**Hand-over after customer visit: folding crop spraying quadcopter, 20 litre tank**

The customer is a consumer brand moving into farm equipment. It sells under its own name and has everything made under contract. Its buyers are growers and small spraying firms who carry the machine in a pickup and work alone. It expects to sell 20,000 a year.

What they need:

- Carries 20 litres (20 kg), delivers at least 10 litres a minute and covers a 6 m swath.
- Hovers with a full tank for 0.11 hours on the brand's own battery: 52.2 V, 13 Ah, good for about 5.8 kW in the hover, 6 kg, 196 × 150 × 280 mm over its handle. It goes in from above, and has a rib down each side and an overhanging head.
- Weighs no more than 32 kg with the battery in and the tank empty.
- Folds by hand, without tools, into 1,200 × 850 × 800 mm. An arm that isn't locked must be reported before take-off.
- The tank comes off by hand for rinsing, and the aircraft reports how much liquid is left.
- Senses obstacles all round and sends a live view ahead.
- Lives with crop chemicals, dust and sun, and is hosed down daily.

The brand wants a factory cost near 3,000 US dollars without the battery. It will accept plain looks to get there, but not a machine that feels loose after a season.

The maker is a contract builder of outdoor power equipment. It will pay for production tools at this volume. Its line has no skilled fitters, so nothing may need filing, reaming or shimming during assembly.

---

**What the flight asks for**

At the limits of the brief the aircraft takes off at 32 + 20 = 52 kg, so each rotor lifts 52 × 9.81 / 4 = 128 N in the hover. I size each for 290 N, which gives 4 × 290 / 510 = 2.3 times the weight for climbing and gusts. That 290 N, at the end of an arm, is the load case for the structure.

**Getting enough rotor into a pickup**

1. *Hinged blades, 1,372 mm across.* A one-piece propeller lying along the packed aircraft could be at most 1,200 mm long, even with its motor halfway. Hover power rises as diameter falls, by 1,372/1,200 = 1.14, so the rotors' 104 A becomes 119 A. With 8 A for the rest, the battery lasts 13/127 = 0.10 h, which is too short. Each blade therefore turns on a 10 mm shoulder screw, 42 mm from the shaft. An O-ring presses its PTFE washers, so friction holds it folded and the nut's tightness doesn't matter.

2. *Arms that fold along the body.* Arms that drop straight down need 797 mm below a root that stands 358 mm above the ground. Sideways folding works, but the two arms on a side then share one space. I roll the hinge pins by 11.5° in front and 12° behind. The front arm goes back and down, the rear one forward and up, and they nest. The front arm must fold first.

3. *Rotor positions.* The arms are 797 and 708 mm long, swept 30° and 35°. Front and rear discs clear each other by about 50 mm in plan.

4. *Canted rotors.* Each leans 5° round its arm. In the hover a front one adds 128 × sin 5° × 1.12 m = 12 N m of yaw to the motor's own 8 N m reaction. A peg in the mount's cap sets the angle without a gauge.

**Turning the rotors**

5. *Direct drive.* A 48 rpm/V outrunner runs free at 2,500 rpm on 52.2 V. It needs 8 N m in the hover against 10 rated, and gives 290 N at 17 N m peak. A gearbox would add wear and weight for torque that the motor already has. Two 6003 bearings carry the 17 mm shaft, and a circlip takes the thrust into the lower one.

6. *Blades in PA6-GF30, up to 12 mm thick.* So thick a section would freeze with voids, so a core is moulded first and the skin is shot over it. Flutter is estimated at 2,900 rpm, above the free speed even on a full charge, 58.8 × 48 = 2,820.

**An arm that folds by hand and stays locked in flight**

7. *Aluminium tube, 45 × 1.5 mm.* Where it leaves the knuckle, bending is 290 × 711 = 206 N m. The section modulus is 2,160 mm³, so the stress is 96 MPa. At the cross screws' holes it is 119 MPa, even if the bond carries nothing. 6061-T6 yields at 276 MPa, but fatigue at the holes' edges, where stress about triples, has to be worked out. Carbon tubes of the same section would save about 0.7 kg over four arms; the cost target decides for aluminium.

8. *Forged 7075 hinge.* Root and knuckle meet on a machined ring, with a 10 mm pin on one side and a hooked lever on the other. The hook's face slopes by 4°, so that its pull holds the lever shut, and a sprung plunger drops into it only when it is fully shut. A proximity switch behind the hook reports it. The catch is an eccentric pin, set with a screwdriver to a 1,400 N pull against an estimated 900 N in flight. This replaces fitting by hand.

9. *Cables inside.* Power, bus and, behind, the spray hose pass a 38 mm way with rounded mouths. The cables' slack lies in the frame.

**A body between four arms**

10. *Two cast frames and two extruded rails.* A single casting would be 700 mm long, with a tool to match. A380 frames hold the hinge angles, and 25 × 60 mm rails join them. At mid-height the frames' long walls are 3.4 mm, but the inner one is 6 mm between rail and corner, where the arm's moment passes. Six millimetre dowels square each joint. They are pressed into the frame and enter 6.1 mm holes in the rail, so both go in although their spacing scatters.

11. *Tank ahead, battery behind.* Their centres lie on opposite sides of the rotors' middle. The tank's 286 mm waist drops between cable ducts 292 mm apart, so its bulge when full has to be worked out. The battery hangs by its head on two guides; its socket floats 1 mm lower, so the contacts carry no weight.

**Liquid in, droplets out**

12. *Three load cells under the tank's lugs.* They weigh what is left, which a level switch alone can't do. The tank pushes onto a stud on each, through rubber.

13. *Two magnetically coupled pumps, 6 L/min each.* No shaft passes the wetted wall, so no shaft seal meets the chemicals.

14. *Two spinning discs under the rear motors.* A nozzle boom of the same reach would have to fold too. The discs hang about 1.45 m apart in the downwash, which spreads the spray. At 6,500 rpm an 80 mm disc's rim moves at 27 m/s, and 0.1 kg/s needs 0.1 × 27.2 × 0.04 = 0.109 N m; the motor is rated at 0.11, and the brief's 5 L/min needs only 0.091.

**Seeing, and staying dry**

15. An all-round radar stands on the nose, with a stereo pair and a tilting camera below it. Another radar looks down from the tail. Covers close on their screw bosses over foam tape, and O-rings seal lamps, lenses and radar.

**Making**

- Frames, motor mounts, motor bases, rotor caps and controller cases: die-cast A380, drafted 1 to 2° on most walls, machined mainly where they bear.
- Hinges, levers and blade clamps: forged 7075, then machined.
- Rails and battery guides: sawn 6061 extrusions.
- Nose and tail covers: moulded ASA for the sun, 2.5 mm thick. Guards, hooks and saddles: PA6-GF30.
- Tank: blown HDPE, with neck, lugs, manifold and pump casings welded on. Caps and the other moulded pump parts: PP-GF30.
- Bought: motors, bearings, battery and socket, radars, cameras, load cells, flow meter, valves and fasteners.

**Assembly and service**

1. Dowel and screw rails to frames; add hooks, load cells, battery guides and socket.
2. Bolt on hinge roots, then skids and brace.
3. Fit tubs and boards.
4. Build each arm complete, pin it to its root, then set its catch.
5. Fit sensors and close the covers.
6. Drop on the tank with its pumps; connect two hoses and one plug.
7. Fit propellers, then the battery.

For rinsing, step 6 is undone by hand. Screws with thread lock patches are renewed whenever they are removed.

**Check against the brief**

- 20 litres: met; the tank's inside gives about 22.
- 10 L/min: 12 by pump rating; to be tested. 6 m swath: to be tested.
- 0.11 h hover: missed. The rotors' 104 A gives 290 × (1,400/2,050)² = 135 N each. The 57 kg below needs 140 N, so 104 × (140/135)^1.5 + 8 = 118 A, and 13 Ah lasts 0.11 h only if the battery is run flat, with nothing left for landing. The flight board must therefore start the landing when the battery's gauge shows 1.5 Ah left, which ends the hover after 11.5/118 = 0.097 h. The reserve lasts 1.5/118 h, or 46 s. The flight board must keep the aircraft below 15 m, and coming down from there at 0.5 m/s takes 30 s. Neither rule is in the model yet. The weight saving below is needed here too: at 32 kg the aircraft draws 104 × (128/135)^1.5 + 8 = 104 A and would hover for 11.5/104 = 0.11 h with the same reserve, but no margin; the draw must be measured.
- 5.8 kW: missed; 118 × 52.2 = 6.2 kW at that weight. At 32 kg it would be 104 × 52.2 = 5.4 kW.
- 32 kg: missed. The estimate is 35.3 kg, plus 1.5 kg of wire. At 57 kg take-off a rotor needs 8.2 N m, still under 10. The 4.8 kg too much must come out of the castings, forgings and mouldings, to be worked out piece by piece; carbon arm tubes would give only 0.7 kg of it, at a price.
- Folded size: estimated at 1,083 × 758 × 721 mm, inside the limit; to be tested. No tools: met; plunger, lever (65 N) and blades move by hand.
- Unlocked arm reported: a switch at every arm's root; to be tested.
- Tank off by hand: met; studs, hoses and plug need no tool. Liquid reported: to be tested.
- Obstacle sensing and live view: fitted; to be tested. The tank blocks the nose radar aft; whether the tail's fills the gap has to be worked out.
- Chemicals, dust, sun and hosing: to be tested. Copper fungicides corrode the atomizers' aluminium bodies, which need a lining or another material.
- Not loose after a season: not shown; wear of hinges, latches and blade pins has to be tested.
- No hand fitting: met; no assembly step files, reams or shims.
- 3,000 dollars: not costed; due before release. Aluminium tubes, castings used mostly as cast and moulded covers serve it.

A weak spot I don't accept:

- The frame corners reach an estimated 148 MPa at full thrust, and A380 yields near 160. A corner that breaks drops the aircraft, so ribs must bring this down to 160/1.5 = 107 MPa, the usual margin on yield; their size has to be worked out, and they add weight. The front frame's thick corners freeze late, so the first castings need checking for pores.

Weak spots that stay open:

- The left spray hose bends to about R25 halfway through a fold, tighter than the usual R30; it needs a longer loop or a softer hose.
- Two pairs of like plugs on the nose board are kept apart only by short leads; one of each pair needs a number of ways that no other plug there has.
- Steep shut-offs in the frame and nose tools will wear, and need replaceable inserts.
- The speed controllers' current reading needs calibration, which the line's end test must do.

The model that follows doesn't yet have the ribs, the weight saving or the other changes named here. All hold up its release.

design.py (build123d, millimetres) builds the pieces and their assembly, and ends with product, the parts list, where each made piece names the folder of its shop programs. Part 1 of 5:

FILE: design.py
"""Folding crop spraying quadcopter with a 20 litre tank. The nose points to -Y; the feet stand on Z = 0."""

import math
from functools import cache
from typing import NamedTuple

from build123d import *


# ---------------------------------------------------------------- Axes


class Arm(NamedTuple):
    name: str
    side: int  # +1 on +X
    end: int  # -1 at the nose
    root_y: float
    root_z: float
    sweep: float  # from the X axis toward its end
    length: float  # from the hinge's abutment to the rotor
    roll: float  # of the hinge pin round the arm, so that the arms nest
    fold: float
    spin: int  # +1 anticlockwise from above
    azimuth: float  # of the blades, from the arm
    park: float  # of the folded blades, outward from the arm


FRONT = dict(end=-1, root_y=-322, root_z=358, sweep=30, length=797, roll=-11.5, fold=119, park=4)
REAR = dict(end=1, root_y=310, root_z=442, sweep=35, length=708, roll=12, fold=126.5, park=0)
ARMS = [
    Arm("front left", 1, spin=-1, azimuth=29, **FRONT),
    Arm("front right", -1, spin=1, azimuth=35, **FRONT),
    Arm("rear left", 1, spin=1, azimuth=86, **REAR),
    Arm("rear right", -1, spin=-1, azimuth=30, **REAR),
]
NOSE, TAIL = ARMS[0], ARMS[2]
ROOT_X = 192
CANT = 5  # of each rotor round its arm
PROPELLER_D = 1372

# ---------------------------------------------------------------- Shop sizes

PITCH = {3: 0.5, 4: 0.7, 5: 0.8, 6: 1, 8: 1.25, 10: 1.5, 12: 1.75}
CLEAR = {3: 3.4, 4: 4.5, 5: 5.5, 6: 6.6}
HOLE_START, TAP_RUN_OUT, DRILL_POINT = 0.5, 3, 118
DRAFT, CORE_DRAFT, FORGE_DRAFT, THREAD_DRAFT = 1, 2, 2, 0.6
STOCK, LEAD_IN = 0.5, 0.5
WALL = 2.5  # of the mouldings
FAR = 1000
TAPPING_PILOT, TAPPING_CLEAR, TAPPING_BOSS = 2.8, 3.9, 7  # for 3.5 mm tapping screws
SMALL_PILOT, SMALL_BOSS = 2.3, 6  # for 2.9 mm tapping screws
WELL_D, WELL_BOSS, WELL_FLOOR, WELL_GRIP, WELL_PILOT = 7.4, 10.6, 3, 11, 3.1  # screw wells of split housings

# ---------------------------------------------------------------- Hinge: Z along the arm from the abutment, X toward the pin, Y along it

TUBE_D, TUBE_WALL = 45, 1.5
CABLE_WAY, WAY_EDGE_R = 38, 2  # wires and hose bend over the rounded mouths as the arm folds
PIN_X, PIN_D, EYE_R = 38, 10, 11  # the pin is an ISO 7379 shoulder screw, plain through both eyes
BUSH_D, BUSH_LONG, BUSH_FLANGE, BUSH_LIP, BUSH_PRESS = 12, 6, 18, 1, 0.05  # ISO 3547 flanged bush
KNUCKLE_D, KNUCKLE_LONG, SOCKET_FLOOR, SOCKET_D = 57, 86, 6, 45.2
KNUCKLE_CHEEK, ROOT_CHEEK, CHEEK_X = (19, 26), (27.1, 35), 24  # inner and outer flank; where the milling ends
CHEEK_RUN_OUT = (14, 60)
CROSS_SCREW_Z, CROSS_RIB = 45, (13, 63, 60)  # the rib's width, height across the socket, and length
ROOT_LONG, ROOT_FLANGE, ROOT_D = 26, 6, 51
ROOT_PLATE = (-28, 49, -37, 37, 9)
ROOT_SCREWS = (16, 28)
LATCH_X, LATCH_PIVOT_Z, CATCH_Z, CATCH_D = -47, 20, -11, 9
# The catch is an eccentric, turned until the lever shuts with 65 N at its grip, and locked by its nut. The hook then pulls with 1,400 N, against 900 N in flight
CATCH_THROW, CATCH_HEAD, CATCH_STEM, CATCH_THREAD, CATCH_SLOT, CATCH_PLAY = 0.5, (10.5, 7), (6, 15), 9.5, (1.6, 2), 0.04
LATCH_EYE_R, LATCH_BLOCK, LATCH_SLOT, LATCH_FLANK_X = 9, 22, 8.7, -37
ROOT_SLOT_X, KNUCKLE_SLOT_X = -23, -27
KNUCKLE_BLOCK, LATCH_PIVOT_D = 25, 8  # the lever turns on an ISO 7379 shoulder screw
# The safety catch is a sprung index plunger, which drops into the lever only when that is fully shut
PLUNGER_AT, PLUNGER_THREAD, PLUNGER_PIN, PLUNGER_TRAVEL, PLUNGER_HEX, PLUNGER_KNOB = (-45, 40), 8, 5, 5.5, (10, 8), (16, 12)
LEVER_T, HOOK_BACK, HOOK_R, PAST_CENTRE = 8, (-34, -23), 4, 4
HANDLE = (-40, -30, 150)
LEVER = [(*HOOK_BACK, HOOK_R), (HOOK_BACK[0], 30, 40), (HANDLE[1], 95, 40), (HANDLE[1], HANDLE[2], 2), (HANDLE[0], HANDLE[2], 2), (HANDLE[0], 95, 40), (-57, 28, 12), (-57, 12, 10),
         (-43.3, -3, 4), (-43.3, -14.6, 3), (-50.5, -14.6, 1), (-50.5, HOOK_BACK[1], 3)]
JAW_MOUTH, JAW_ROOF, JAW_R = -57, -4, 4
GRIP_LONG, GRIP_TAB, GRIP_TAB_Z = 36, (-2.2, 2.2, 0, 36, 1.5), -11
LOCK_SWITCH_X, LOCK_SWITCH_GAP, LOCK_SWITCH_LONG, LOCK_SWITCH_PITCH = -39.5, 0.6, 18, 0.5  # an M5 x 0.5 barrel

# ---------------------------------------------------------------- Arm's end: X outward along the tube, Z up the rotor's shaft

TUBE_END, CLAMP_START, CLAMP_GAP, CLAMP_WALL, CLAMP_FLANGE, CLAMP_HALF = -18, -74, 0.6, 3, 6, 37
CLAMP_SCREWS = [(x, side * 31) for x in (-66, -40) for side in (1, -1)]
CLAMP_LUG, CLAMP_LUG_Z = (9.6, 18, 36.4), (-13, 10)  # a deep lug carries each screw into the shell: width, from and to; the cap's and the mount's height
PEG_X, PEG_D = -53, 6
BUNG_X, BUNG_LONG, BUNG_FREE, BUNG_BORE, BUNG_Y = -90, 14, 44, 10, 7
MOTOR_SCREWS, MOUNT_POST, MOUNT_WELL, MOUNT_RIB, MOUNT_RIB_TOP = (18, 33), 19, 13, 3.4, 30
MOUNT_DECK = [(CLAMP_START, -CLAMP_HALF, 4), (-40, -CLAMP_HALF, 10), (-26, -44, 10), (29, -44, 11), (29, 44, 11), (-26, 44, 10), (-40, CLAMP_HALF, 10), (CLAMP_START, CLAMP_HALF, 4)]
MOUNT_WINDOW = (TUBE_END, 15, -22, 22, 2)
BASE_Z, BASE_D, BASE_FLOOR, BASE_RIM_Z, BASE_BOSS, BASE_BOSS_Z = 44, 104, 47, 56, 13, 54
BASE_WINDOW, LEAD_OUT_X = (27, 46, -17, 17, 6), 38
BEARING_BORE, BEARING_D, BEARING_WIDE, BEARING_SPLIT, BEARING_SEAT = 17, 35, 10, 22.8, 34.98  # 6003 in an N6 bore
BEARING_TOP, TOWER_D, TOWER_FOOT, TOWER_LIP, TOWER_TOP = 94, 42, 46, 31, 96
STATOR_D, STATOR_Z, STATOR_HIGH, STATOR_SLOTS, WINDING = 100, 60, 33, 36, (33, 46, 3)  # the coils' radii and overhang
BELL_D, BELL_BORE, BELL_Z, MAGNET_BORE, MAGNETS = 112, 107, 58, 101, 42
CAP_Z, CAP_TOP, CAP_SPIGOT, CAP_HUB, CAP_HUB_TOP, CAP_NOSE = 98, 101, (97, 94.5), 27, 104, 22
CAP_VENTS, CAP_POST = (36, 18, 8), 11  # the vents' radius, size and count
SHAFT_HEAD, SHAFT_PILOT, SHAFT_END, SHAFT_PRESS = (22, 107), (12, 117), 39.5, 17.04
CIRCLIP_GROOVE, CIRCLIP_SLOT, CIRCLIP_T, CIRCLIP_D = 16.2, 1.1, 1, 22  # DIN 471 for 17 mm; it carries the thrust into the lower bearing
PRELOAD_T = 1  # a wave washer under the cap's nose presses on the upper bearing
CAP_NOSE_Z = BEARING_TOP + PRELOAD_T
COVER_D, COVER_HOLE, COVER_T, COVER_SCREW_R = 42, 27, 1.5, 27
FAN_D, FAN_EYE, FAN_TOP, FAN_WALL, FAN_LIP_Z, FAN_SCREW_R = 132, 52, 111.5, 2, 105, 51
FAN_VANE, FAN_VANES, FAN_NUT_HOLE = (54, 65, -0.8, 0.8), 20, 19
HUB_Z, HUB_SCREW_R, JAW_T, HUB_BOSS = 114.5, 18, 4.5, 48
BLADE_PIVOT, BLADE_ROOT_T, BLADE_EYE, BLADE_NECK, BLADE_BORE, WASHER_T = 42, 10, 32, 30, 10.06, 0.5
BLADE_PIN, BLADE_BUSH = 10, (12, 8)  # an ISO 3547 bush on an ISO 7379 shoulder screw, shut in between the washers
BLADE_PLAY, BLADE_RING, BLADE_GROOVE = 0.1, 20, (19.6, 23.6, 1.1)  # an O-ring in the root presses the washers on the machined jaws, and so sets the friction
BLADE_SHANK = [(0, -BLADE_NECK / 2), (20, -BLADE_NECK / 2), (46, -4), (46, 4), (20, BLADE_NECK / 2), (0, BLADE_NECK / 2)]
JAW_OUTLINE = [(0, -28, 60), (58, -14, 14), (58, 14, 14), (0, 28, 60)]
HUB_HALF = JAW_T + WASHER_T + (BLADE_ROOT_T + BLADE_PLAY) / 2
BLADE_Z, HUB_TOP = HUB_Z + JAW_T + WASHER_T + BLADE_ROOT_T / 2, HUB_Z + 2 * HUB_HALF
BLADE_STOWED = 92.5  # folded, the blades overlap
BLADE_TIP = PROPELLER_D / 2 - BLADE_PIVOT
# Distance from the pivot, chord, thickness, pitch, rise and thickness of the edges. The solid section is thickest at a fifth of its chord, which keeps its mass close
# behind the lift: it twists by 1 rad for 26 N m at 3/4 radius, and does not flutter under 2,900 rpm
BLADE_ROWS = [(14, 28, 8, 0, 0, 2.4), (34, 28, 9.2, 0, 0, 2.4), (60, 36, 11, 6, 0, 2.2), (100, 58, 12, 14, 1, 1.3), (150, 80, 12, 15, 4, 1), (220, 86, 11, 13, 10, 0.9),
              (310, 80, 9, 11, 19, 0.9), (410, 69, 7, 9, 30, 0.9), (510, 57, 5, 8, 42, 0.9), (600, 45, 3.2, 7, 53, 0.9), (BLADE_TIP, 30, 2, 6, 58, 0.9)]
BLADE_SECTION = [(0, 0), (0.03, 0.55), (0.1, 0.89), (0.2, 1), (0.35, 0.88), (0.55, 0.53), (0.78, 0.16), (1, 0)]  # share of the chord, and of the thickness
BLADE_CAMBER, BLADE_AXIS, BLADE_BLEND = 0.05, 0.36, 80
# So that the thick section freezes without voids, its middle third is moulded first and the same nylon is shot over it; pips hold it in the second mould
CORE_SHARE, CORE_EDGE, CORE_COVER, CORE_TAIL, CORE_ROWS, CORE_PIP = 1 / 3, 1.5, 3, (0.9, 0.35), BLADE_ROWS[:-2], 3.5
CORE_GATE = (2.4, 2.6)

GUARD = [(0, -71), (26, -68.5, 10), (62, -46, 40), (79, -22, 25), (79, 24, 15), (57, 54, 3), (0, 66)]
GUARD_NECK, GUARD_NECK_HALF = (-81, -20, -47, 30, 8), 41
GUARD_SCREWS = [(-50, 37), (62, 8), (30, -50)]
GUARD_CABLE_WAY, GUARD_HEX = (24, -40, -10), 18  # half width, bottom and top; the radius to the corners
GUARD_VENTS, GUARD_VENT = (-52, -44, -36, 44, 52), [(1.6, -18, 1), (2, 0), (1.6, 18, 1)]  # the motor's air comes in, and water drains
ESC_X, ESC_LONG, ESC_WIDE, ESC_R = -139, 114, 82, 6
ESC_RIM_Z, ESC_FLOOR_Z, ESC_FIN_Z, ESC_FINS, ESC_FIN_PITCH, ESC_FIN = -31, -40.5, -49, 13, 6.5, 2.2
ESC_SCREWS, ESC_BOSS, ESC_BOARD_SCREWS = (51, 36), 9.6, (33, 32)
ESC_BOARD, ESC_BOARD_NOTCH, ESC_PAD, PAD_T, BOARD_T = (106, 74), (45, 30), (80, 40), 0.5, 1.6
GROMMET_Y, GROMMET_D, GROMMET_WALL = 14.5, 14, 1
ESC_SEAL_T, ESC_SEAL_FREE, ESC_STOP = 1.2, 1.5, 6.6  # the lid comes down on a stop round each screw
LENS_X, LENS, LENS_WINDOW, LENS_SPIGOT, LENS_Z, LENS_HIGH = -46, (18, 40), (10, 30), 1.3, -45, 7
AERIAL_D, AERIAL_LONG = 9, 88

# Height, offset along the arm and diameter of the stalk
STALK_ROWS = [(-71, 0, 38), (-100, 0, 34), (-128, 0, 32), (-143, -4, 32), (-192, -27, 33), (-202, -36, 46), (-216, -42, 57), (-270, -42, 57), (-278, -42, 49)]
STALK_SCREWS, STALK_FLANGE, STALK_BORE = [(-9.5, -88), (-46, -203)], [(0, -68.4), (21, -66.4), (21, -64), (0, -61)], 27
ATOMIZER_X, ATOMIZER_TOP, ATOMIZER_D, ATOMIZER_NECK, ATOMIZER_END = STALK_ROWS[-1][1], -267, 51.8, (38, -279), -281
ATOMIZER_KEY, ATOMIZER_RIB = (-26.3, -24.1, -10.4, 10.4), [(1, 0), (-1.2, 0.3), (-1.2, 1.5), (1, 2.5)]
HOSE_D, HOSE_BORE, HOSE_CLAMP = 10, 7, (9.7, 10.7, 5)  # the clamp's bore when shut, its outside and its width
SPIGOT_D, SPIGOT_BARB, SPIGOT_BORE, SPIGOT_LONG = 7.6, 8.4, 5.2, 12  # a hose tail
CLAMP_LAND, LINK_LONG = 2, 2 * SPIGOT_LONG + 1
FEED_R, FEED_FOOT, DROP_R, DROP_D, VALVE_D, VALVE_LONG = 20.5, 3, 17.5, 6, 10.6, 12
SPIN_MOTOR, SPIN_SHAFT, SPIN_FLAT, SPIN_SCREW_R = (30, 58), 6, 2.5, 9.5
DISC_D, DISC_Z, DISC_T, DISC_GAP, DISC_EYE, DISC_VANES, DISC_PEG, DISC_HUB = 80, -287, 1.6, 2, 46, 24, 1.6, (12, -282, -294)

# ---------------------------------------------------------------- Nose and tail: Y outward from the line of the arm roots, Z from the arms' level

FRAME_IN, FRAME_OUT, FRAME_HALF, FRAME_WALL, FRAME_END_WALL, FRAME_STOCK = -46, 34, 40, 3.4, 6.5, 0.8
FRAME_NOTCH, FRAME_SILL, FRAME_RIB = 105, -22, (10, 4, 1.5, (0, 1))
EAR_T, EAR_END, EAR_HALF, EAR_R = 5.8, -135, 28, 9.5
EAR_FLARE, EAR_FILLETS = (-53, 10), (2, 4)  # the ear grows to the frame's height: from where, and over what radius; the inner and outer radius at its root
CORNER_RAMP, CORNER_WALL, CORNER_R = (160, 166), 6, 2.5  # from the ear outward the inner wall carries the arm's moment, and is thicker
TRUNK_HOLE, HOSE_HOLE, SOCKET_HOLE = {-1: (144, 20, 24), 1: (112, -20, 24)}, (138, 0, 24), (9, -10, 13)  # x, height and diameter
DATA_HOLE = (26, -10, 8)  # for the battery's data lead
BATTERY_SEAT, BATTERY_PAD = FRAME_IN - 0.5, (34, 98, 34, 0.9)  # a milled face for the guides and socket, on two pads: from, to, half height and stock
IMU_Y, IMU_Z, IMU, IMU_HIGH = -22, -33, (48, 30), 18  # on the front frame's floor
LID_SCREW_X, LID_SCREW_EDGE, LID_BOSS, LID_LIP = 87, 4.7, 6.2, 4
TUB_SCREW_X, TUB_SCREW_Z, TUB_LUG, TUB_BOSS, TUB_PAD = {-1: 124, 1: 118}, (-10, -58), (18, 6, -66), 10, (44, 50, 4.2)
WEEP_D, WEEP_X, WEEP_Y = 5, 60, 48  # rain and wash water run out of frames and tubs
SKIN_DRAFT, SKIN_R, SKIN_REACH = 1.5, 10, 260
NOSE_PLAN = [(132, 34), (203, 80), (203, 120), (180, 200)]
NOSE_SIDE = [(0, -76), (150, -76), (176, -68), (176, 11), (152, 32), (88, 57), (0, 57)]
NOSE_FRONT = [(150, -98), (230, -38), (230, 6), (150, 84)]
HUMP_PLAN = [(110, 38), (110, 105), (24, 200)]
HUMP_SIDE = [(0, -60), (178, -60), (183, -52), (183, 26), (148, 74), (56, 102), (40, 60), (0, 60)]
HUMP_FRONT = [(40, -90), (104, 44), (46, 112)]
NOSE_SEAM, NOSE_FACE, PROW_FACE = 158, 176, 183
SEAM_GAP, TAPE_FREE = 1, 1.5  # the covers close on their screw bosses, over closed-cell foam tape
TAPE_SQUEEZE, RING_PLAY, RING_GROOVE, RADAR_COLLAR_Z, RADAR_RING_Z, RADAR_WAIST_Z = (TAPE_FREE - SEAM_GAP) / 2, 0.3, 2, 64, 67.5, 70  # O-rings seal the lamps, lenses and radar
RING_LEAD_ANGLE, RING_LEAD_LONG, RING_LEAD_R, RING_COLLAR = 18, 2, (0.3, 1), 1.5  # their ISO 3601-2 lead-in, its radii at mouth and throat, and the wall round it
NOSE_SCREWS = [(side * x, y) for x, y in ((180, 110), (140, 60)) for side in (1, -1)]
COVER_SCREWS, COVER_TAB, INSERT = {-1: [(105, -58), (-105, -58)], 1: [(105, 9), (-105, 9)]}, (14, 4, 5.5), (4, 4)
LAMP_X, LAMP_Z, LAMP_D, STEREO_X, STEREO_Z, STEREO_D = 158, (-11, -47), 28, 62, -4, 16
FITTING_Y = 165  # the face that lamps and cameras are screwed to
CAMERA_Y, CAMERA_Z, CAMERA_D, CAMERA_WINDOW, CAMERA_BACK, CAMERA_RANGE = 170, -44, 32, 39, 50, (-70, 20)
CAMERA_SILL, CAMERA_SILL_Y = (30, 4), 169.5  # the window's sill is cut back to a land, where it would run out to a feather edge
LAMP_SCREWS, STEREO_SCREW_X, CAMERA_SCREW_X = [(136, -18), (136, -40)], 82, 58
RADAR_Y, RADAR_D, RADAR_Z, RADAR_BAND, RADAR_TOP = 106, 74, 42, 112, 200
RADAR_SCREW_X, RADAR_FOOT_X, RADAR_BRACKET, RADAR_WELL = 72, 26, (164, 40, 2, 24, 8), 15
TAIL_PLAN = [(126, 34), (175, 72), (175, 150), (130, 222)]
TAIL_SIDE = [(0, -76), (200, -76), (240, -30), (240, 5), (150, 52), (0, 52)]
TAIL_FRONT = [(125, -100), (210, -35), (210, 5), (125, 80)]
TAIL_SCREWS = [(side * x, y) for x, y in ((150, 88), (110, 195)) for side in (1, -1)]
TUB_FLOOR, BOARD_Z = -76, -64
BREAKOUT_Y, BREAKOUT, POWER_Y, POWER, SPRAY_Y, SPRAY = 100, (160, 76), 86, (140, 56), 158, (180, 60)
BOARD_EDGE, BOARD_HOLE, BOARD_R = 5, 3.2, 3  # from a board's edge to its screws
# The battery's leads end on press-fit power elements with an M5 stud, 180 A: their places, pins each way, pitch and plated hole
BATTERY_STUDS, STUD_PINS, STUD_PITCH, STUD_HOLE = {"plus": (-35, 14), "minus": (-51, 14)}, 4, 2.54, 1.475
COMB_Y, COMB_Z, COMB_T, COMB_BACK, COMB_SCREW_X, TIE_Y = 6, -21, 2, 10, 30, 24
FINGERS, FINGER_PITCH, FINGER = 14, 12, [(2.5, 0), (2.5, -19), (4, -19), (4, -23)]
# The bundle that is tied to each finger, and its diameter; behind the ties all pass a split foam strip, which shuts the bay off from the frame
BUNDLES = {-1: {1: 2.6, 2: 11.4, -2: 11.4, 4: 4.8, -4: 13.2, 6: 3, 7: 2.6, -7: 2.6},
           1: {1: 9.6, -1: 9.6, 2: 11.4, -2: 11.4, 3: 2, 4: 13.2, -4: 4.8, 5: 3, -5: 5.8, 6: 3, -6: 3, 7: 2.6, -7: 2.6}}
MODULE_X, MODULE_Y, MODULE, MODULE_HIGH = 126, 108, (66, 60), 14
AVIONICS_COVER, AVIONICS_FINS = (-22, 22, -28, 28, 4), 7
RECEIVER_AT, RECEIVER, GNSS_AT, GNSS = (-116, 158), (44, 40), (115, 110), (44, 20, 32, 52)
REAR_RADAR_Y, REAR_RADAR, REAR_RADAR_SCREW_X, REAR_RADAR_LEAD_Y = 140, (100, 70, 24), 40, 121

# ---------------------------------------------------------------- Middle of the body

RAIL_X, RAIL_WIDE, RAIL_HIGH, RAIL_WALLS, RAIL_R, RAIL_LONG = 165, 25, 60, (1.8, 3, 6), (2.5, 1.5), 514  # walls: outer side, top and bottom
RAIL_RIB_Z, RAIL_RIB = 8, (3.6, 6.6)  # two ribs in the outer wall take the screws of the hooks; the inner wall is that thick throughout
RAIL_SCREWS, ACCESS_D = [(y, z) for y in (193, 220, 247) for z in (17, -17)], 11
RAIL_DOWELS, DOWEL = [(193, 0), (247, 0)], (6, 10)  # ISO 2338 pins square the frame, and keep the screwed joint from slipping
DOWEL_PLAY = 0.1  # in the rail, so that both pins of a joint go in as their spacing scatters
DUCT_SPAN, DUCT_SCREW_Y = (-158, 55), (-125, 40)
DUCT = [(0, 14), (-1.5, 14), (-1.5, 4), (-19, 4), (-19, -24), (0, -24), (0, -22.5), (-17.5, -22.5), (-17.5, 2.5), (0, 2.5)]
HOOK_Y, HOOK_WIDE, HOOK_T, HOOK_PLAY, HOOK_TIP, HOOK_SCREW, HOOK_FOOT, HOOK_WEB = {-1: -146, 1: 105}, 26, 3.6, 5, 16, 7, 16, 3
BUMPER_X, BUMPER, BUMPER_STEM = 10, (8, 5), 4  # the folding arm rides over it, and is held behind it
SKID_D, SKID_WALL, SKID_BEND, SKID_X, SKID_LEAN, FOOT_T, FOOT_LONG = 25, 1.5, 50, 210, 5, 4.5, 36
SKID_LOW = SKID_D / 2 + FOOT_T
SKID_CORNERS = [(-372, SKID_LOW), (-238, SKID_LOW), (-165, 82), (155, 82), (228, SKID_LOW), (360, SKID_LOW)]
LEG_TOP_Y, FOOT_Y = {-1: -240, 1: 234}, (-277, 268)
LEG_SOCKET_D, LEG_SOCKET_LONG, LEG_FLOOR, LEG_BOLT = 33, 72, 22, 50
LEG_PLATE, LEG_PLATE_T, LEG_SCREWS, LEG_GUSSET = (-22, 78, -20, 20, 8), 4.5, (32, 66), (11, 3.4)
BRACE_Z, BRACE_D, BRACE_WALL, BRACE_GRIP, TEE_HALF, TEE_BOSS, TEE_SCREWS = 236, 14, 1.5, 44, 20, 10, [(22, 14.5), (22, -14.5)]
COMPASS_X, COMPASS = 120, (20, 44)
BATTERY, BATTERY_Z, BATTERY_HEAD, BATTERY_RIB = (-84, 84, 112, 240, 10), (292, 500, 540), (-98, 98, 112, 262, 10), (92, 212, 228)
GUIDE_BACK, GUIDE_SLOT, GUIDE_T = TAIL.root_y + BATTERY_SEAT, (BATTERY_RIB[1] - 0.2, BATTERY_RIB[2] + 0.2), 3
GUIDE = [(60, GUIDE_BACK), (97, GUIDE_BACK), (97, GUIDE_SLOT[0] - GUIDE_T), (85, GUIDE_SLOT[0] - GUIDE_T), (85, GUIDE_SLOT[0]), (94, GUIDE_SLOT[0]), (94, GUIDE_SLOT[1]),
         (85, GUIDE_SLOT[1]), (85, GUIDE_SLOT[1] + GUIDE_T), (94, GUIDE_SLOT[1] + GUIDE_T), (94, GUIDE_BACK - GUIDE_T), (60, GUIDE_BACK - GUIDE_T)]
GUIDE_LONG, GUIDE_SCREWS = 2 * (BATTERY_Z[1] - TAIL.root_z), [(70, 24), (70, -24)]  # the battery's head lands on the guides
# The socket floats in rubber on two shoulder screws, 1 mm under the battery's head, so that its contacts carry no load
SOCKET_BLOCK, SOCKET_SCREW, SOCKET_FLOAT, SOCKET_GRIP, BATTERY_CATCH = (104, 18.5, 80), (42, 4), 1, 12, 2.5
SOCKET_DAMPER, TANK_DAMPER, DAMPER_LIP = (6, 10, 13, 13), (7, 16, 19, 17.6), 2  # rubber mounts: bore, waist, seat and the lip that is pushed through
CELL, CELL_SCREWS, CELL_TOP = (76, 16, 32), (48, 60), {-1: 402, 1: 464}
CELL_SCREW_Z, LUG_T, LUG_REACH, CABLE_LUG = -26, 4, 23, (-100, 372)
# Width, reach, height and hole; each spans the flat of the wall that it is welded to
FRONT_LUG, REAR_LUG, METER_LUG = (32, 36, 88, TANK_DAMPER[1]), (32, 36, 40, TANK_DAMPER[1]), (26, 30, 40, CLEAR[5])
STUD_HEAD, STUD_THREAD = (8.6, 8), 10  # the tank drops over a stud on each load cell, and lifts off by hand
METER, METER_Z, METER_PORT = (-36, 36, 77, 105, 5), (368, 432), (22, 91, 416, 14)  # the ports' x, y, z and length

TANK_Y, TANK_WALL, TANK_R, TANK_ENDS = -60, 2.5, 12, {-1: -245, 1: 72}
TANK_WAIST, TANK_HAUNCH, TANK_SHOULDERS = [(143, 298), (143, 500)], [(120, 402), (185, 485)], [(110, 429), (204, 462), (204, 526), (182, 557)]
TANK_SIDE = [(-245, 372), (-245, 503), (-100, 568), (30, 568), (72, 520), (72, 360), (-10, 285), (-100, 285)]
TANK_RECESS, TANK_RECESS_Y = [(70, 522, 8), (110, 600)], -168
TANK_BEAD_Z, TANK_BEAD = (328, 362), [(8, -21), (-3.5, -4, 5), (-3.5, 4, 5), (8, 21)]  # sunk beads stiffen the flat sides
NECK_AT, NECK_TILT, NECK_D, NECK_MOUTH, NECK_THREAD = (131, TANK_Y, 598), 10, 96, 68, 18
NECK_BLOWN, NECK_SLEEVE, NECK_DEEP, LIP_R = 87, 21, 64, 4.5
FILLER_RIBS, FILLER_VENT, VENT_HEAD, VENT_REBATE, GASKET_T, GASKET_FREE = (18, 56), (12, 23, 7), 18, (16, 1.2), 1.6, 2
VENT_BORE, VENT_END, VENT_PORT, DUCKBILL = 7.5, -7, (5, 2), (9.6, 12)  # 12 litres of air a minute come in at about 10 mbar
SPOUT_D, SPOUT_MOUTH, SPOUT_Z, SPOUT_SOCKET = 56, 36, 280, 13
WELD_PLAY, NECK_FLANGE = 0.8, 3  # neck and manifold are hot-plate welded to the end faces of the blown mouths; their sleeves only guide
FILLER_PITCH, CAP_PITCH = 3, 2  # these threads are cut after moulding
PUMP_Z, MANIFOLD_D, MANIFOLD_END, MANIFOLD_SEAT, PORT_D, PORT_END, PUMP_X = 260, 62, -30, 40, 27, 38, 28
STRAINER_D, STRAINER_THREAD, STRAINER_SHANK, STRAINER_RIBS = 44, (60, 11), 13, (12, 35)
FLOAT_AT, FLOAT_HOLE = (-100, 0.45), 20  # x, and how far up the tank's sloping back

# Pump: Z outward along its shaft
INLET_D, CASING_Z, CASING_END, CASING_D, CHAMBER_D, OUTLET_Z, OUTLET_END = 22, 14, 40, 54, 46, 22, 42
OUTLET_ROOT, DRAIN_BOSS, DRAIN_END, DRAIN_LONG = 10, 12, 35, 37
SPIDER_D, SPIDER_Z, SPIDER_BAR, THRUST_WASHER = 8.4, (11, 24.7), 2.4, (5.3, 10, 1)
SEAL_D, SEAL_CORD, SEAL_REBATE = 45, 1.5, (48.1, 2.2)  # the rebate and the seat of the can's plug are bored
CAN_FLANGE, CAN_Z, CAN_D, CAN_WALL, CAN_END, SPINDLE_D, SPINDLE_LONG = 51, 29, 27, 1.6, 62, 5, 40
IMPELLER_D, IMPELLER_Z, IMPELLER_HUB, IMPELLER_VANE, IMPELLER_VANES = 42, (17.3, 26, 28), (12, 55), (6, 19, 4, 5.8), 6
INNER_MAGNET, OUTER_MAGNET, PUMP_SHAFT_END, IMPELLER_FLAT, STAKE_HEAD = (21, 12), (29, 37, 41, 65, 71), 67, 5, (14.5, 1.2)
IMPELLER_BUSH = (SPINDLE_D + 0.05, 7, 25)  # of carbon, which bears running dry
MAGNET_SEAT_Z = IMPELLER_HUB[1] - STAKE_HEAD[1] - INNER_MAGNET[1]
HOUSING_D, HOUSING_END, PUMP_MOTOR, PUMP_SCREW_R = 46, 74, (42, 42), 12.5
COLLAR_Z, COLLAR_RIBS = 32, (12, 32)

# ---------------------------------------------------------------- Features that the pieces are built from

ADD, CUT, KEEP = Mode.ADD, Mode.SUBTRACT, Mode.INTERSECT
UP, DOWN = (0, 0, 1), (0, 0, -1)
SIDES = (1, -1)


def sin(angle):
    return math.sin(math.radians(angle))


def cos(angle):
    return math.cos(math.radians(angle))


def tan(angle):
    return math.tan(math.radians(angle))


def rect(x0, x1, y0, y1, r=0):
    (x0, x1), (y0, y1) = sorted((x0, x1)), sorted((y0, y1))
    return [(x0, y0, r), (x1, y0, r), (x1, y1, r), (x0, y1, r)]


def oblong(length, width, r=0, at=(0, 0)):
    return rect(at[0] - length / 2, at[0] + length / 2, at[1] - width / 2, at[1] + width / 2, r)


def both_halves(half):
    """An outline from its half on +X."""
    return [*half, *((-p[0], *p[1:]) for p in reversed(half) if p[0])]


def four(x, y):
    return [(i * x, j * y) for i in SIDES for j in SIDES]


def ring_of(radius, count, start=0):
    return [(radius * cos(start + 360 * k / count), radius * sin(start + 360 * k / count)) for k in range(count)]


def figure(outline, inset=0):
    """The sketch of an outline of corners (x, y) or (x, y, radius), set in all round by inset."""
    points = [Vector(*p[:2]) for p in outline]
    radii = [p[2] if len(p) > 2 else 0 for p in outline]
    if sum(a.cross(b).Z for a, b in zip(points, points[1:] + points[:1])) < 0:
        points, radii = points[::-1], radii[::-1]
    corners = []
    for k, (point, radius) in enumerate(zip(points, radii)):
        before, after = (point - points[k - 1]).normalized(), (points[(k + 1) % len(points)] - point).normalized()
        half = math.atan2(before.cross(after).Z, before.dot(after)) / 2
        inward = Vector(UP).cross(before + after).normalized()
        point += inward * (inset / math.cos(half))
        if radius:
            radius = max(radius - inset * math.copysign(1, half), 0.2)
            run, rise = radius * abs(math.tan(half)), math.copysign(radius / math.cos(half) - radius, half)
            corners.append([point - before * run, point + inward * rise, point + after * run])
        else:
            corners.append([point])
    edges = []
    for corner, following in zip(corners, corners[1:] + corners[:1]):
        if len(corner) == 3:
            edges.append(Edge.make_three_point_arc(*corner))
        if (following[0] - corner[-1]).length > 1e-5:
            edges.append(Edge.make_line(corner[-1], following[0]))
    return Face(Wire(edges))


def pad(outline, z0, z1, draft=0, mode=ADD, on=Plane.XY, inset=0):
    """Extrudes an outline from z0 to z1 over a plane; it narrows by the draft on the way."""
    wide, narrow = (z0, z1) if draft >= 0 else (z1, z0)
    way, high = math.copysign(1, narrow - wide), abs(z1 - z0)
    with BuildPart() as upright:
        extrude(figure([(p[0], way * p[1], *p[2:]) for p in outline], inset + min(0, high * tan(draft))), high, taper=abs(draft))
    add(Plane(on.offset(wide).origin, on.x_dir, on.z_dir * way).location * upright.part, mode=mode)


def posts(spots, d, z0, z1, draft=0, mode=ADD, on=Plane.XY):
    """Round bosses or cored holes, d across at z0; they narrow by the draft toward z1."""
    high, foot = abs(z1 - z0), (Align.CENTER, Align.CENTER, Align.MIN)
    with Locations(*[Plane(on.from_local_coords((*p, z0)), on.x_dir, on.z_dir * (z1 - z0)) for p in spots]):
        if draft:
            Cone(d / 2, d / 2 - high * tan(draft), high, align=foot, mode=mode)
        else:
            Cylinder(d / 2, high, align=foot, mode=mode)


def disc(d, z0, z1, draft=0, mode=ADD, on=Plane.XY):
    posts([(0, 0)], d, z0, z1, draft, mode, on)


def turn(profile, mode=ADD, on=Plane.XY):
    """Revolves a profile of corners (radius, z) round the plane's normal."""
    revolve(on.location * (Plane.XZ * figure(profile)), Axis(on.origin, on.z_dir), mode=mode)


def sleeve(bore, d, z0, z1, mode=ADD, on=Plane.XY):
    turn(rect(bore / 2, d / 2, z0, z1), mode, on)


class Bore(NamedTuple):
    """A machined hole: "drill", "ream", "tap" (through) or "blind" (tapped to depth, and drilled deeper)."""

    at: tuple
    along: tuple
    d: float
    depth: float
    kind: str = "drill"
    fine: float = 0  # the pitch of a fine thread


def bores(spots, z, way, d, depth, kind="drill", on=Plane.XY, fine=0):
    return [Bore(tuple(on.from_local_coords((*p, z))), tuple(on.z_dir * way), d, depth, kind, fine) for p in spots]


def drill(holes):
    cutters = []
    for hole in holes:
        profile = [(0, -HOLE_START), (hole.d / 2, -HOLE_START), (hole.d / 2, hole.depth)]
        if hole.kind == "blind":
            core, deep = (hole.d - PITCH[hole.d]) / 2, hole.depth + TAP_RUN_OUT * PITCH[hole.d]
            profile += [(core, hole.depth), (core, deep), (0, deep + core / tan(DRILL_POINT / 2))]
        else:
            profile += [(0, hole.depth)]
        cutters.append(Plane(hole.at, z_dir=hole.along) * Solid.revolve(Plane.XZ * figure(profile), 360, Axis.Z))
    add(cutters, mode=CUT)


def chamfer_mouth(d, z, way, on=Plane.XY):
    """A lead-in on a bore that opens at z, toward way."""
    turn([(0, z + way), (d / 2 + LEAD_IN + 1, z + way), (d / 2 - 1, z - way * (LEAD_IN + 1)), (0, z - way * (LEAD_IN + 1))], CUT, on)


def ring_bores(spots, d, mouth, end, mode=CUT, on=Plane.XY):
    """Moulded bores for barrels with O-rings, d across at their end. They widen toward a rounded lead-in at the mouth."""
    throat = mouth + math.copysign(RING_LEAD_LONG, end - mouth)
    radius, flare = d / 2 + abs(end - throat) * tan(THREAD_DRAFT), RING_LEAD_LONG * tan(RING_LEAD_ANGLE)
    rim, before = radius + flare + RING_LEAD_R[0], mouth - math.copysign(HOLE_START, end - mouth)
    profile = [(0, before), (rim, before), (rim, mouth), (radius + flare, mouth, RING_LEAD_R[0]), (radius, throat, RING_LEAD_R[1]), (d / 2, end), (0, end)]
    for spot in spots:
        turn(profile, mode, Plane(on.from_local_coords(spot), on.x_dir, on.z_dir))


def creases(part, least=12):
    """The edges at which faces meet at an angle."""
    normals = {}
    for face in part.faces():
        for edge in face.edges():
            normals.setdefault(edge, []).append(face.normal_at(edge @ 0.5))
    return [edge for edge, pair in normals.items() if len(pair) == 2 and pair[0].get_angle(pair[1]) > least]


def keep_side(level, way, on=Plane.XY):
    pad(oblong(2 * FAR, 2 * FAR), level, level + way * FAR, mode=KEEP, on=on)


def pattern(places, outline, z0, z1, draft=0, mode=ADD):
    """One pad, repeated at each place."""
    with BuildPart() as one:
        pad(outline, z0, z1, draft)
    with Locations(*places):
        add(one.part, mode=mode)


def spokes(count, start=0):
    return [Rot(0, 0, start + 360 * k / count) for k in range(count)]


def screw_wells(spots, within, way, deep, grips, on=Plane.XY):
    """Bosses from the parting to the wall of a split housing, cored from outside. The half that grips has the pilot holes."""
    with BuildPart() as bosses:
        posts(spots, WELL_BOSS, 0, way * deep, -THREAD_DRAFT, on=on)
        add(within, mode=KEEP)
    add(bosses.part)
    floor = WELL_GRIP if grips else WELL_FLOOR
    posts(spots, WELL_D, way * floor, way * deep, -THREAD_DRAFT, CUT, on)
    posts(spots, WELL_PILOT if grips else TAPPING_CLEAR, way * floor, 0, THREAD_DRAFT, CUT, on)


def screw_bosses(spots, top, root, on=Plane.XY):
    """Bosses for 2.9 mm tapping screws, cored down to the wall that they stand on."""
    posts(spots, SMALL_BOSS, top, root + math.copysign(WALL / 2, root - top), -DRAFT, on=on)
    posts(spots, SMALL_PILOT, top, root, THREAD_DRAFT, CUT, on)


def screw_thread(d, z0, z1, mode, stock):
    """A thread at its major diameter; with stock on the diameter, the moulded taper that it is cut from."""
    disc(d + (stock if mode is ADD else -stock), z0, z1, THREAD_DRAFT if stock else 0, mode)


# ---------------------------------------------------------------- Where the links lie

ACROSS = Plane.XZ  # sketches in (x, z); heights run along -Y
ALONG = Plane.YZ  # sketches in (y, z); heights run along +X


def arm_ways(arm):
    """Outward along the arm, and level toward the side that it folds to."""
    return Vector(arm.side * cos(arm.sweep), arm.end * sin(arm.sweep), 0), Vector(arm.side * sin(arm.sweep), -arm.end * cos(arm.sweep), 0)


def hinge_plane(arm):
    out, inward = arm_ways(arm)
    return Plane((arm.side * ROOT_X, arm.root_y, arm.root_z), inward * cos(arm.roll) + Vector(UP) * sin(arm.roll), out)


def pod_plane(arm):
    out, inward = arm_ways(arm)
    return Plane(hinge_plane(arm).origin + out * arm.length, out, Vector(UP) * cos(CANT) + inward * sin(CANT))


def bay_plane(arm):
    return Plane((0, arm.root_y, arm.root_z), (arm.end, 0, 0), UP)


def seen_from(base, plane):
    return Plane(base.location.inverse() * plane.location)


def pair_of(arm):
    return [other for other in ARMS if other.end == arm.end]


RAIL_SLOPE = math.degrees(math.atan2(TAIL.root_z - NOSE.root_z, TAIL.root_y - NOSE.root_y))
RAILS = Plane((0, (NOSE.root_y + TAIL.root_y) / 2, (NOSE.root_z + TAIL.root_z) / 2), (1, 0, 0), (0, -sin(RAIL_SLOPE), cos(RAIL_SLOPE)))
NECK = Plane(NECK_AT, (cos(NECK_TILT), 0, -sin(NECK_TILT)), (sin(NECK_TILT), 0, cos(NECK_TILT)))


def rail_level(y):
    return RAILS.origin.Z + (y - RAILS.origin.Y) * tan(RAIL_SLOPE)


def on_rail(y, z):
    return tuple(RAILS.to_local_coords(Vector(0, y, z)))[1:]


def skid_plane(side):
    """X runs aft and Y up the leaning loop."""
    return Plane((side * SKID_X, 0, 0), (0, 1, 0), (cos(SKID_LEAN), 0, side * sin(SKID_LEAN)))


def leg_line(end):
    """In the skid's plane: where a leg's axis meets the rail, and its way down."""
    top = Vector(LEG_TOP_Y[end], (rail_level(LEG_TOP_Y[end]) - RAIL_HIGH / 2 / cos(RAIL_SLOPE)) / cos(SKID_LEAN))
    return top, (Vector(*SKID_CORNERS[0 if end < 0 else -1]) - top).normalized()


def leg_plane(side, end):
    top, down = leg_line(end)
    return Plane(skid_plane(side).location * Plane(top, UP, down).location)


def leg_seat(side, end):
    """The rail's underside at a leg: X toward the body's middle, Z down."""
    return Plane((side * (RAIL_X + RAIL_WIDE / 2), *tuple(leg_plane(side, end).origin)[1:]), RAILS.y_dir * -end, -RAILS.z_dir)


def brace_plane(side):
    """At the brace's end on a rear leg: X along the brace, Z aft."""
    leg = leg_plane(side, 1)
    return Plane(leg.origin + leg.z_dir * ((BRACE_Z - leg.origin.Z) / leg.z_dir.Z), (-side, 0, 0), Vector(1, 0, 0).cross(leg.z_dir))


def folded_tube(arm, y):
    """Where the folded arm's axis passes y."""
    folded = Plane(hinge_plane(arm).location * Pos(PIN_X, 0, 0) * Rot(0, arm.fold, 0) * Pos(-PIN_X, 0, 0))
    return folded.origin + folded.z_dir * ((y - folded.origin.Y) / folded.z_dir.Y)


def float_plane():
    top, low = Vector(FLOAT_AT[0], *TANK_SIDE[5]), Vector(FLOAT_AT[0], *TANK_SIDE[6])
    return Plane(low + (top - low) * FLOAT_AT[1], (1, 0, 0), (top - low).cross(Vector(1, 0, 0)))


def lug_y(end):
    return TANK_ENDS[end] + end * LUG_REACH


# ---------------------------------------------------------------- Hinge and arm

CATCH_SEAT = (LATCH_X - CATCH_THROW, CATCH_Z)
ROOT_HOLES = (bores([(PIN_X, 0)], ROOT_CHEEK[1], -1, PIN_D + 0.03, 2 * ROOT_CHEEK[1] + 2, "ream", ACROSS)
              + bores([CATCH_SEAT], LATCH_BLOCK / 2 + 2, -1, CATCH_HEAD[0], LATCH_BLOCK / 2, "ream", ACROSS)
              + bores([CATCH_SEAT], -LATCH_SLOT / 2, -1, CATCH_STEM[0] + 0.1, LATCH_BLOCK / 2 - 3, on=ACROSS))
CROSS_SCREW_Y = CROSS_RIB[1] / 2 - (CROSS_SCREW_Z - 4) * tan(FORGE_DRAFT)

KNUCKLE_HOLES = (bores([(PIN_X, 0)], KNUCKLE_CHEEK[1], -1, BUSH_D, 2 * KNUCKLE_CHEEK[1] + 2, "ream", ACROSS)
                 + bores([(LATCH_X, LATCH_PIVOT_Z)], KNUCKLE_BLOCK / 2, -1, LATCH_PIVOT_D + 0.03, KNUCKLE_BLOCK + 1, "ream", ACROSS)
                 + [hole for side in SIDES for hole in bores([(0, CROSS_SCREW_Z)], side * CROSS_SCREW_Y, -side, 5, 10, "tap", ACROSS)]
                 + bores([PLUNGER_AT], KNUCKLE_BLOCK / 2, -1, PLUNGER_THREAD, KNUCKLE_BLOCK + 3, "tap", ACROSS))


def forged_lug(outline, y0, y1, parting):
    """A lug of an outline in (x, z) between two flanks, which lean in from the parting."""
    with BuildPart() as lug:
        for way in SIDES:
            pad(rect(-FAR, FAR, y0, y1), parting, parting + way * KNUCKLE_LONG, FORGE_DRAFT)
        pad(outline, -FAR, FAR, mode=KEEP, on=ACROSS)
    add(lug.part)


def machine_abutment(way):
    """Faces the abutment, which looks toward way, and rounds the mouth of the cable way."""
    turn([(0, way), (ROOT_D / 2 + 1, way), (ROOT_D / 2 + 1, 0), (CABLE_WAY / 2, 0, WAY_EDGE_R), (CABLE_WAY / 2, -way * FAR), (0, -way * FAR)], CUT)


def root_forging():
    back, lean = -ROOT_LONG - STOCK, ROOT_LONG * tan(FORGE_DRAFT)
    with BuildPart() as part:
        pad(rect(*ROOT_PLATE), back, ROOT_FLANGE - ROOT_LONG, FORGE_DRAFT)
        disc(ROOT_D, back, STOCK, FORGE_DRAFT)
        cheek = [(CHEEK_X - 1, back), (PIN_X + EYE_R + lean, back), (PIN_X + EYE_R - 0.4, EYE_R, EYE_R - 0.5), (PIN_X - EYE_R + 0.4, EYE_R, EYE_R - 0.5)]
        for side in SIDES:
            forged_lug(cheek, side * (ROOT_CHEEK[0] - 1.6), side * (ROOT_CHEEK[1] + 1.6), back)
        forged_lug([(LATCH_X - LATCH_EYE_R - lean, back), (-CABLE_WAY / 2, back), (-CABLE_WAY / 2, -2), (LATCH_X - LATCH_EYE_R, -2, LATCH_EYE_R)], -LATCH_BLOCK / 2 - 1, LATCH_BLOCK / 2 + 1, back)
        disc(CABLE_WAY - 2, STOCK, back + 4, 5, CUT)
    return part.part


def make_hinge_root():
    with BuildPart() as part:
        add(root_forging())
        keep_side(-ROOT_LONG, 1)
        machine_abutment(1)
        posts(four(*ROOT_SCREWS), CLEAR[6], -ROOT_LONG, ROOT_FLANGE - ROOT_LONG, mode=CUT)
        # the fork's flanks are milled down to the flange
        for y0, y1 in ((-ROOT_CHEEK[0], -KNUCKLE_CHEEK[0]), (KNUCKLE_CHEEK[0], ROOT_CHEEK[0]), (ROOT_CHEEK[1], FAR), (-FAR, -ROOT_CHEEK[1])):
            pad(rect(CHEEK_X - 2, FAR, y0, y1), ROOT_FLANGE - ROOT_LONG, FAR, mode=CUT)
        pad(rect(-FAR, ROOT_SLOT_X, -LATCH_SLOT / 2, LATCH_SLOT / 2), -FAR, FAR, mode=CUT)
        pad(rect(-FAR, LATCH_FLANK_X, LATCH_BLOCK / 2, FAR), -FAR, FAR, mode=CUT)
        drill(ROOT_HOLES)
    return part.part


def make_catch_pin():
    """The eccentric's shoulder lies on Z = 0, and its throw toward +X."""
    top, (wide, deep) = LATCH_SLOT + CATCH_HEAD[1], CATCH_SLOT
    with BuildPart() as part:
        disc(CATCH_STEM[0], -CATCH_STEM[1], 0)
        posts([(CATCH_THROW, 0)], CATCH_D, 0, LATCH_SLOT)
        disc(CATCH_HEAD[0] - CATCH_PLAY, LATCH_SLOT, top)
        chamfer(part.edges().sort_by(Axis.Z)[0], LEAD_IN)
        pad(oblong(FAR, wide), top - deep, top, mode=CUT)
    return part.part


def knuckle_forging():
    with BuildPart() as part:
        disc(KNUCKLE_D, 0, KNUCKLE_LONG, FORGE_DRAFT)
        disc(ROOT_D, 0, -STOCK, FORGE_DRAFT)
        pad(oblong(*CROSS_RIB[:2], 3), 0, CROSS_RIB[2], FORGE_DRAFT)
        cheek = [(CHEEK_RUN_OUT[0] - 6, 0), (PIN_X - EYE_R, 0), (PIN_X - EYE_R + 0.5, -EYE_R, EYE_R - 1), (PIN_X + EYE_R - 0.5, -EYE_R, EYE_R - 1), (PIN_X + EYE_R, 0),
                 (PIN_X + EYE_R - 0.5, 7, 12), (*CHEEK_RUN_OUT, 2), (CHEEK_RUN_OUT[0] - 3, CHEEK_RUN_OUT[1])]
        for side in SIDES:
            forged_lug(cheek, side * (KNUCKLE_CHEEK[0] - 0.5), side * (KNUCKLE_CHEEK[1] + 0.8), 0)
        forged_lug([(LATCH_X - LATCH_EYE_R - 1, 0), (-TUBE_D / 2, 0), (-TUBE_D / 2, PLUNGER_AT[1] + 14), (LATCH_X - LATCH_EYE_R + 1, PLUNGER_AT[1] + 7, LATCH_EYE_R)],
                   -KNUCKLE_BLOCK / 2 - 2.2, KNUCKLE_BLOCK / 2 + 2.2, 0)
        disc(TUBE_D - 3, KNUCKLE_LONG, KNUCKLE_LONG / 2 - 3, 5, CUT)
        disc(CABLE_WAY - 2, -STOCK, KNUCKLE_LONG / 2 - 9, 5, CUT)
    return part.part


def make_arm_knuckle():
    with BuildPart() as part:
        add(knuckle_forging())
        machine_abutment(-1)
        disc(SOCKET_D, SOCKET_FLOOR, KNUCKLE_LONG, mode=CUT)
        chamfer_mouth(SOCKET_D, KNUCKLE_LONG, 1)
        for side in SIDES:
            pad(rect(CHEEK_X, FAR, side * KNUCKLE_CHEEK[1], side * FAR), -FAR, FAR, mode=CUT)
            pad(rect(-FAR, LATCH_FLANK_X, side * KNUCKLE_BLOCK / 2, side * FAR), -FAR, FAR, mode=CUT)
        pad(rect(-FAR, KNUCKLE_SLOT_X, -LATCH_SLOT / 2, LATCH_SLOT / 2), -FAR, FAR, mode=CUT)
        drill(KNUCKLE_HOLES)
    return part.part


JAW_FLOOR = LATCH_X + CATCH_D / 2 + CATCH_PLAY
# The hook's face rises toward its tip, so that its pull keeps the lever shut
LEVER_JAW = [(x, CATCH_Z - CATCH_D / 2 / cos(PAST_CENTRE) + (LATCH_X - x) * tan(PAST_CENTRE), r) for x, r in ((JAW_MOUTH, 0), (JAW_FLOOR, JAW_R))]
LEVER_JAW += [(JAW_FLOOR, JAW_ROOF, JAW_R), (JAW_MOUTH, JAW_ROOF, 0)]
LEVER_HOLES = bores([(LATCH_X, LATCH_PIVOT_Z)], LEVER_T, -1, LATCH_PIVOT_D + 0.1, LEVER_T + 1) + bores([PLUNGER_AT], LEVER_T, -1, PLUNGER_PIN + 0.8, LEVER_T + 1)


def lever_forging():
    with BuildPart() as part:
        for z in (0, LEVER_T):
            pad(LEVER, LEVER_T / 2, z, FORGE_DRAFT)
    return part.part


def make_latch_lever():
    with BuildPart() as part:
        add(lever_forging())
        pad(LEVER_JAW, 0, LEVER_T, mode=CUT)
        drill(LEVER_HOLES)
    return part.part


def lever_travel():
    """The angle at which the hook's back meets the floor of the root's slot."""
    x, z = HOOK_BACK[0] - HOOK_R - LATCH_X, LATCH_PIVOT_Z - HOOK_BACK[1] - HOOK_R
    return math.degrees(math.asin((ROOT_SLOT_X - HOOK_R - LATCH_X) / math.hypot(x, z)) - math.atan2(x, z))


def make_latch_grip():
    """A cap on the lever's end, with a tab for the fingers."""
    tang = oblong(HANDLE[1] - HANDLE[0], LEVER_T)
    with BuildPart() as part:
        for z in (-GRIP_LONG, WALL):
            pad([(x, y, 0.5) for x, y, _ in tang], GRIP_TAB_Z, z, DRAFT, inset=-WALL - 0.5)
        fillet(part.faces().sort_by(Axis.Z)[-1].edges(), 2)
        pad(rect(*GRIP_TAB), GRIP_TAB_Z, WALL, DRAFT)
        pad(tang, 0, -GRIP_LONG, -THREAD_DRAFT, CUT)
    return part.part


def tube_holes(arm):
    """Two for the cross screws, and one for the peg that sets the rotor's cant."""
    pod = seen_from(hinge_plane(arm), pod_plane(arm))
    return ([hole for side in SIDES for hole in bores([(0, CROSS_SCREW_Z)], side * TUBE_D / 2, -side, 5.2, 4, on=ACROSS)]
            + bores([(PEG_X, 0)], -TUBE_D / 2, 1, PEG_D + 0.2, 4, on=pod))


def make_arm_tube(arm):
    with BuildPart() as part:
        sleeve(TUBE_D - 2 * TUBE_WALL, TUBE_D, SOCKET_FLOOR, arm.length + TUBE_END)
        drill(tube_holes(arm))
    return part.part


# ---------------------------------------------------------------- Motor mount

MOTOR_SEAT_Z = BASE_Z - 5
MOUNT_HOLES = bores(CLAMP_SCREWS, CLAMP_GAP, 1, 5, CLAMP_LUG_Z[1] + 2, "tap")


def half_pipe(d, x0, x1, z0, way):
    """Half a round along X beyond z0, with draft on its ends."""
    with BuildPart() as pipe:
        disc(d, x0, x1, on=ALONG)
        pad(rect(x0, x1, -d, d), z0, way * d, CORE_DRAFT, KEEP)
    add(pipe.part)


def clamp_lugs(z0, z1):
    wide, inner, outer = CLAMP_LUG
    pattern([(x, math.copysign((inner + outer) / 2, y)) for x, y in CLAMP_SCREWS], oblong(wide, outer - inner, 3), z0, z1, DRAFT)


def mount_casting():
    x, y = MOTOR_SCREWS
    with BuildPart() as part:
        for side in SIDES:
            pad(rect(-x, x, side * y - MOUNT_RIB / 2, side * y + MOUNT_RIB / 2), CLAMP_GAP, MOUNT_RIB_TOP, DRAFT)
            pad(rect(side * (x + 3) - MOUNT_RIB / 2, side * (x + 3) + MOUNT_RIB / 2, -y, y), CLAMP_GAP, MOUNT_RIB_TOP + 6, DRAFT)
        pad(MOUNT_DECK, CLAMP_GAP, CLAMP_FLANGE, CORE_DRAFT)
        half_pipe(TUBE_D + 2 * CLAMP_WALL, CLAMP_START, TUBE_END, CLAMP_GAP, 1)
        clamp_lugs(CLAMP_GAP, CLAMP_LUG_Z[1])
        posts(four(x, y), MOUNT_POST, CLAMP_GAP, BASE_Z + STOCK, DRAFT)
        posts(four(x, y), MOUNT_WELL, CLAMP_GAP, MOTOR_SEAT_Z, 1.5, CUT)
        posts(four(x, y), CLEAR[6], MOTOR_SEAT_Z, BASE_Z + STOCK, -CORE_DRAFT, CUT)
        disc(TUBE_D, -FAR, TUBE_END + 3, mode=CUT, on=ALONG)
        pad(rect(*MOUNT_WINDOW), CLAMP_GAP, CLAMP_FLANGE, -CORE_DRAFT, CUT)
    return part.part


def make_motor_mount():
    with BuildPart() as part:
        add(mount_casting())
        keep_side(BASE_Z, -1)
        drill(MOUNT_HOLES)
    return part.part


def make_mount_cap():
    with BuildPart() as part:
        pad(rect(CLAMP_START, TUBE_END - 12, -CLAMP_HALF, CLAMP_HALF, 4), -CLAMP_GAP, 1 - CLAMP_FLANGE, CORE_DRAFT)
        half_pipe(TUBE_D + 2 * CLAMP_WALL + 2, CLAMP_START, TUBE_END - 12, -CLAMP_GAP, -1)
        clamp_lugs(-CLAMP_GAP, CLAMP_LUG_Z[0])
        disc(TUBE_D, -FAR, FAR, mode=CUT, on=ALONG)
        posts([(PEG_X, 0)], PEG_D, -TUBE_D / 2 - 0.5, 2 - TUBE_D / 2, CORE_DRAFT)
        posts(CLAMP_SCREWS, CLEAR[5], CLAMP_LUG_Z[0], 0, -1.5, CUT)
    return part.part


# ---------------------------------------------------------------- Motor

COVER_SCREW_SPOTS = ring_of(COVER_SCREW_R, 2, 90)
HUB_SCREWS = ring_of(HUB_SCREW_R, 4, 45)
FAN_SCREWS = ring_of(FAN_SCREW_R, 4, 45)
BLADE_BOLTS = ring_of(BLADE_PIVOT, 2)
BASE_HOLES = bores(four(*MOTOR_SCREWS), BASE_Z, 1, 6, BASE_BOSS_Z - BASE_Z + 2, "tap") + bores(COVER_SCREW_SPOTS, BASE_Z, 1, 3, 7, "tap")
CAP_HOLES = bores(HUB_SCREWS, HUB_Z, -1, 5, HUB_Z - CAP_Z + 2, "tap") + bores(FAN_SCREWS, CAP_TOP, -1, 3, CAP_TOP - CAP_SPIGOT[1] + 1, "tap")
CLAMP_HOLES = (bores(HUB_SCREWS, HUB_HALF, -1, CLEAR[5], HUB_HALF + 0.3) + bores(BLADE_BOLTS, JAW_T, -1, BLADE_PIN + 0.03, JAW_T + 0.5, "ream")
               + bores([(0, 0)], HUB_HALF, -1, SHAFT_PILOT[0], HUB_HALF + 0.5, "ream"))
CIRCLIP_Z = BASE_Z - CIRCLIP_T


def base_casting():
    foot = BASE_Z - STOCK
    with BuildPart() as part:
        disc(BASE_D, foot, BASE_RIM_Z, DRAFT)
        disc(BASE_D - 5, BASE_RIM_Z, BASE_FLOOR, CORE_DRAFT, CUT)
        disc(TOWER_FOOT, BASE_FLOOR, TOWER_TOP, 1.5)
        posts(four(*MOTOR_SCREWS), BASE_BOSS, BASE_FLOOR, BASE_BOSS_Z, CORE_DRAFT)
        posts(COVER_SCREW_SPOTS, 6, BASE_FLOOR, BASE_FLOOR + 2, CORE_DRAFT)
        posts(four(*MOTOR_SCREWS), 4.4, foot, BASE_BOSS_Z, CORE_DRAFT, CUT)
        disc(BEARING_D - 0.6, foot, BEARING_TOP - STOCK, DRAFT, CUT)
        disc(TOWER_LIP, BEARING_TOP - STOCK, TOWER_TOP, CORE_DRAFT, CUT)
        pattern(spokes(2), rect(*BASE_WINDOW), foot, BASE_FLOOR, -CORE_DRAFT, CUT)
    return part.part


def make_motor_base():
    with BuildPart() as part:
        add(base_casting())
        keep_side(BASE_Z, 1)
        disc(BEARING_SEAT, BASE_Z, BEARING_TOP, mode=CUT)
        chamfer_mouth(BEARING_SEAT, BASE_Z, -1)
        turn([(TOWER_D / 2, STATOR_Z), (TOWER_FOOT, STATOR_Z), (TOWER_FOOT, TOWER_TOP), (TOWER_D / 2 - LEAD_IN, TOWER_TOP), (TOWER_D / 2, TOWER_TOP - LEAD_IN)], CUT)
        drill(BASE_HOLES)
    return part.part


SPACER = (TOWER_LIP, BEARING_D - 0.1, BEARING_TOP - BASE_Z - 2 * BEARING_WIDE)


def make_bearing_spacer():
    with BuildPart() as part:
        sleeve(*SPACER[:2], 0, SPACER[2])
    return part.part


BEARING_COVER = both_halves([(5, -COVER_SCREW_R - 6, 4), (COVER_D / 2, -12, 12), (COVER_D / 2, 12, 12), (5, COVER_SCREW_R + 6, 4)])


def make_bearing_cover():
    with BuildPart() as part:
        pad(BEARING_COVER, 0, COVER_T)
        disc(COVER_HOLE, 0, COVER_T, mode=CUT)
        posts(COVER_SCREW_SPOTS, CLEAR[3], 0, COVER_T, mode=CUT)
    return part.part
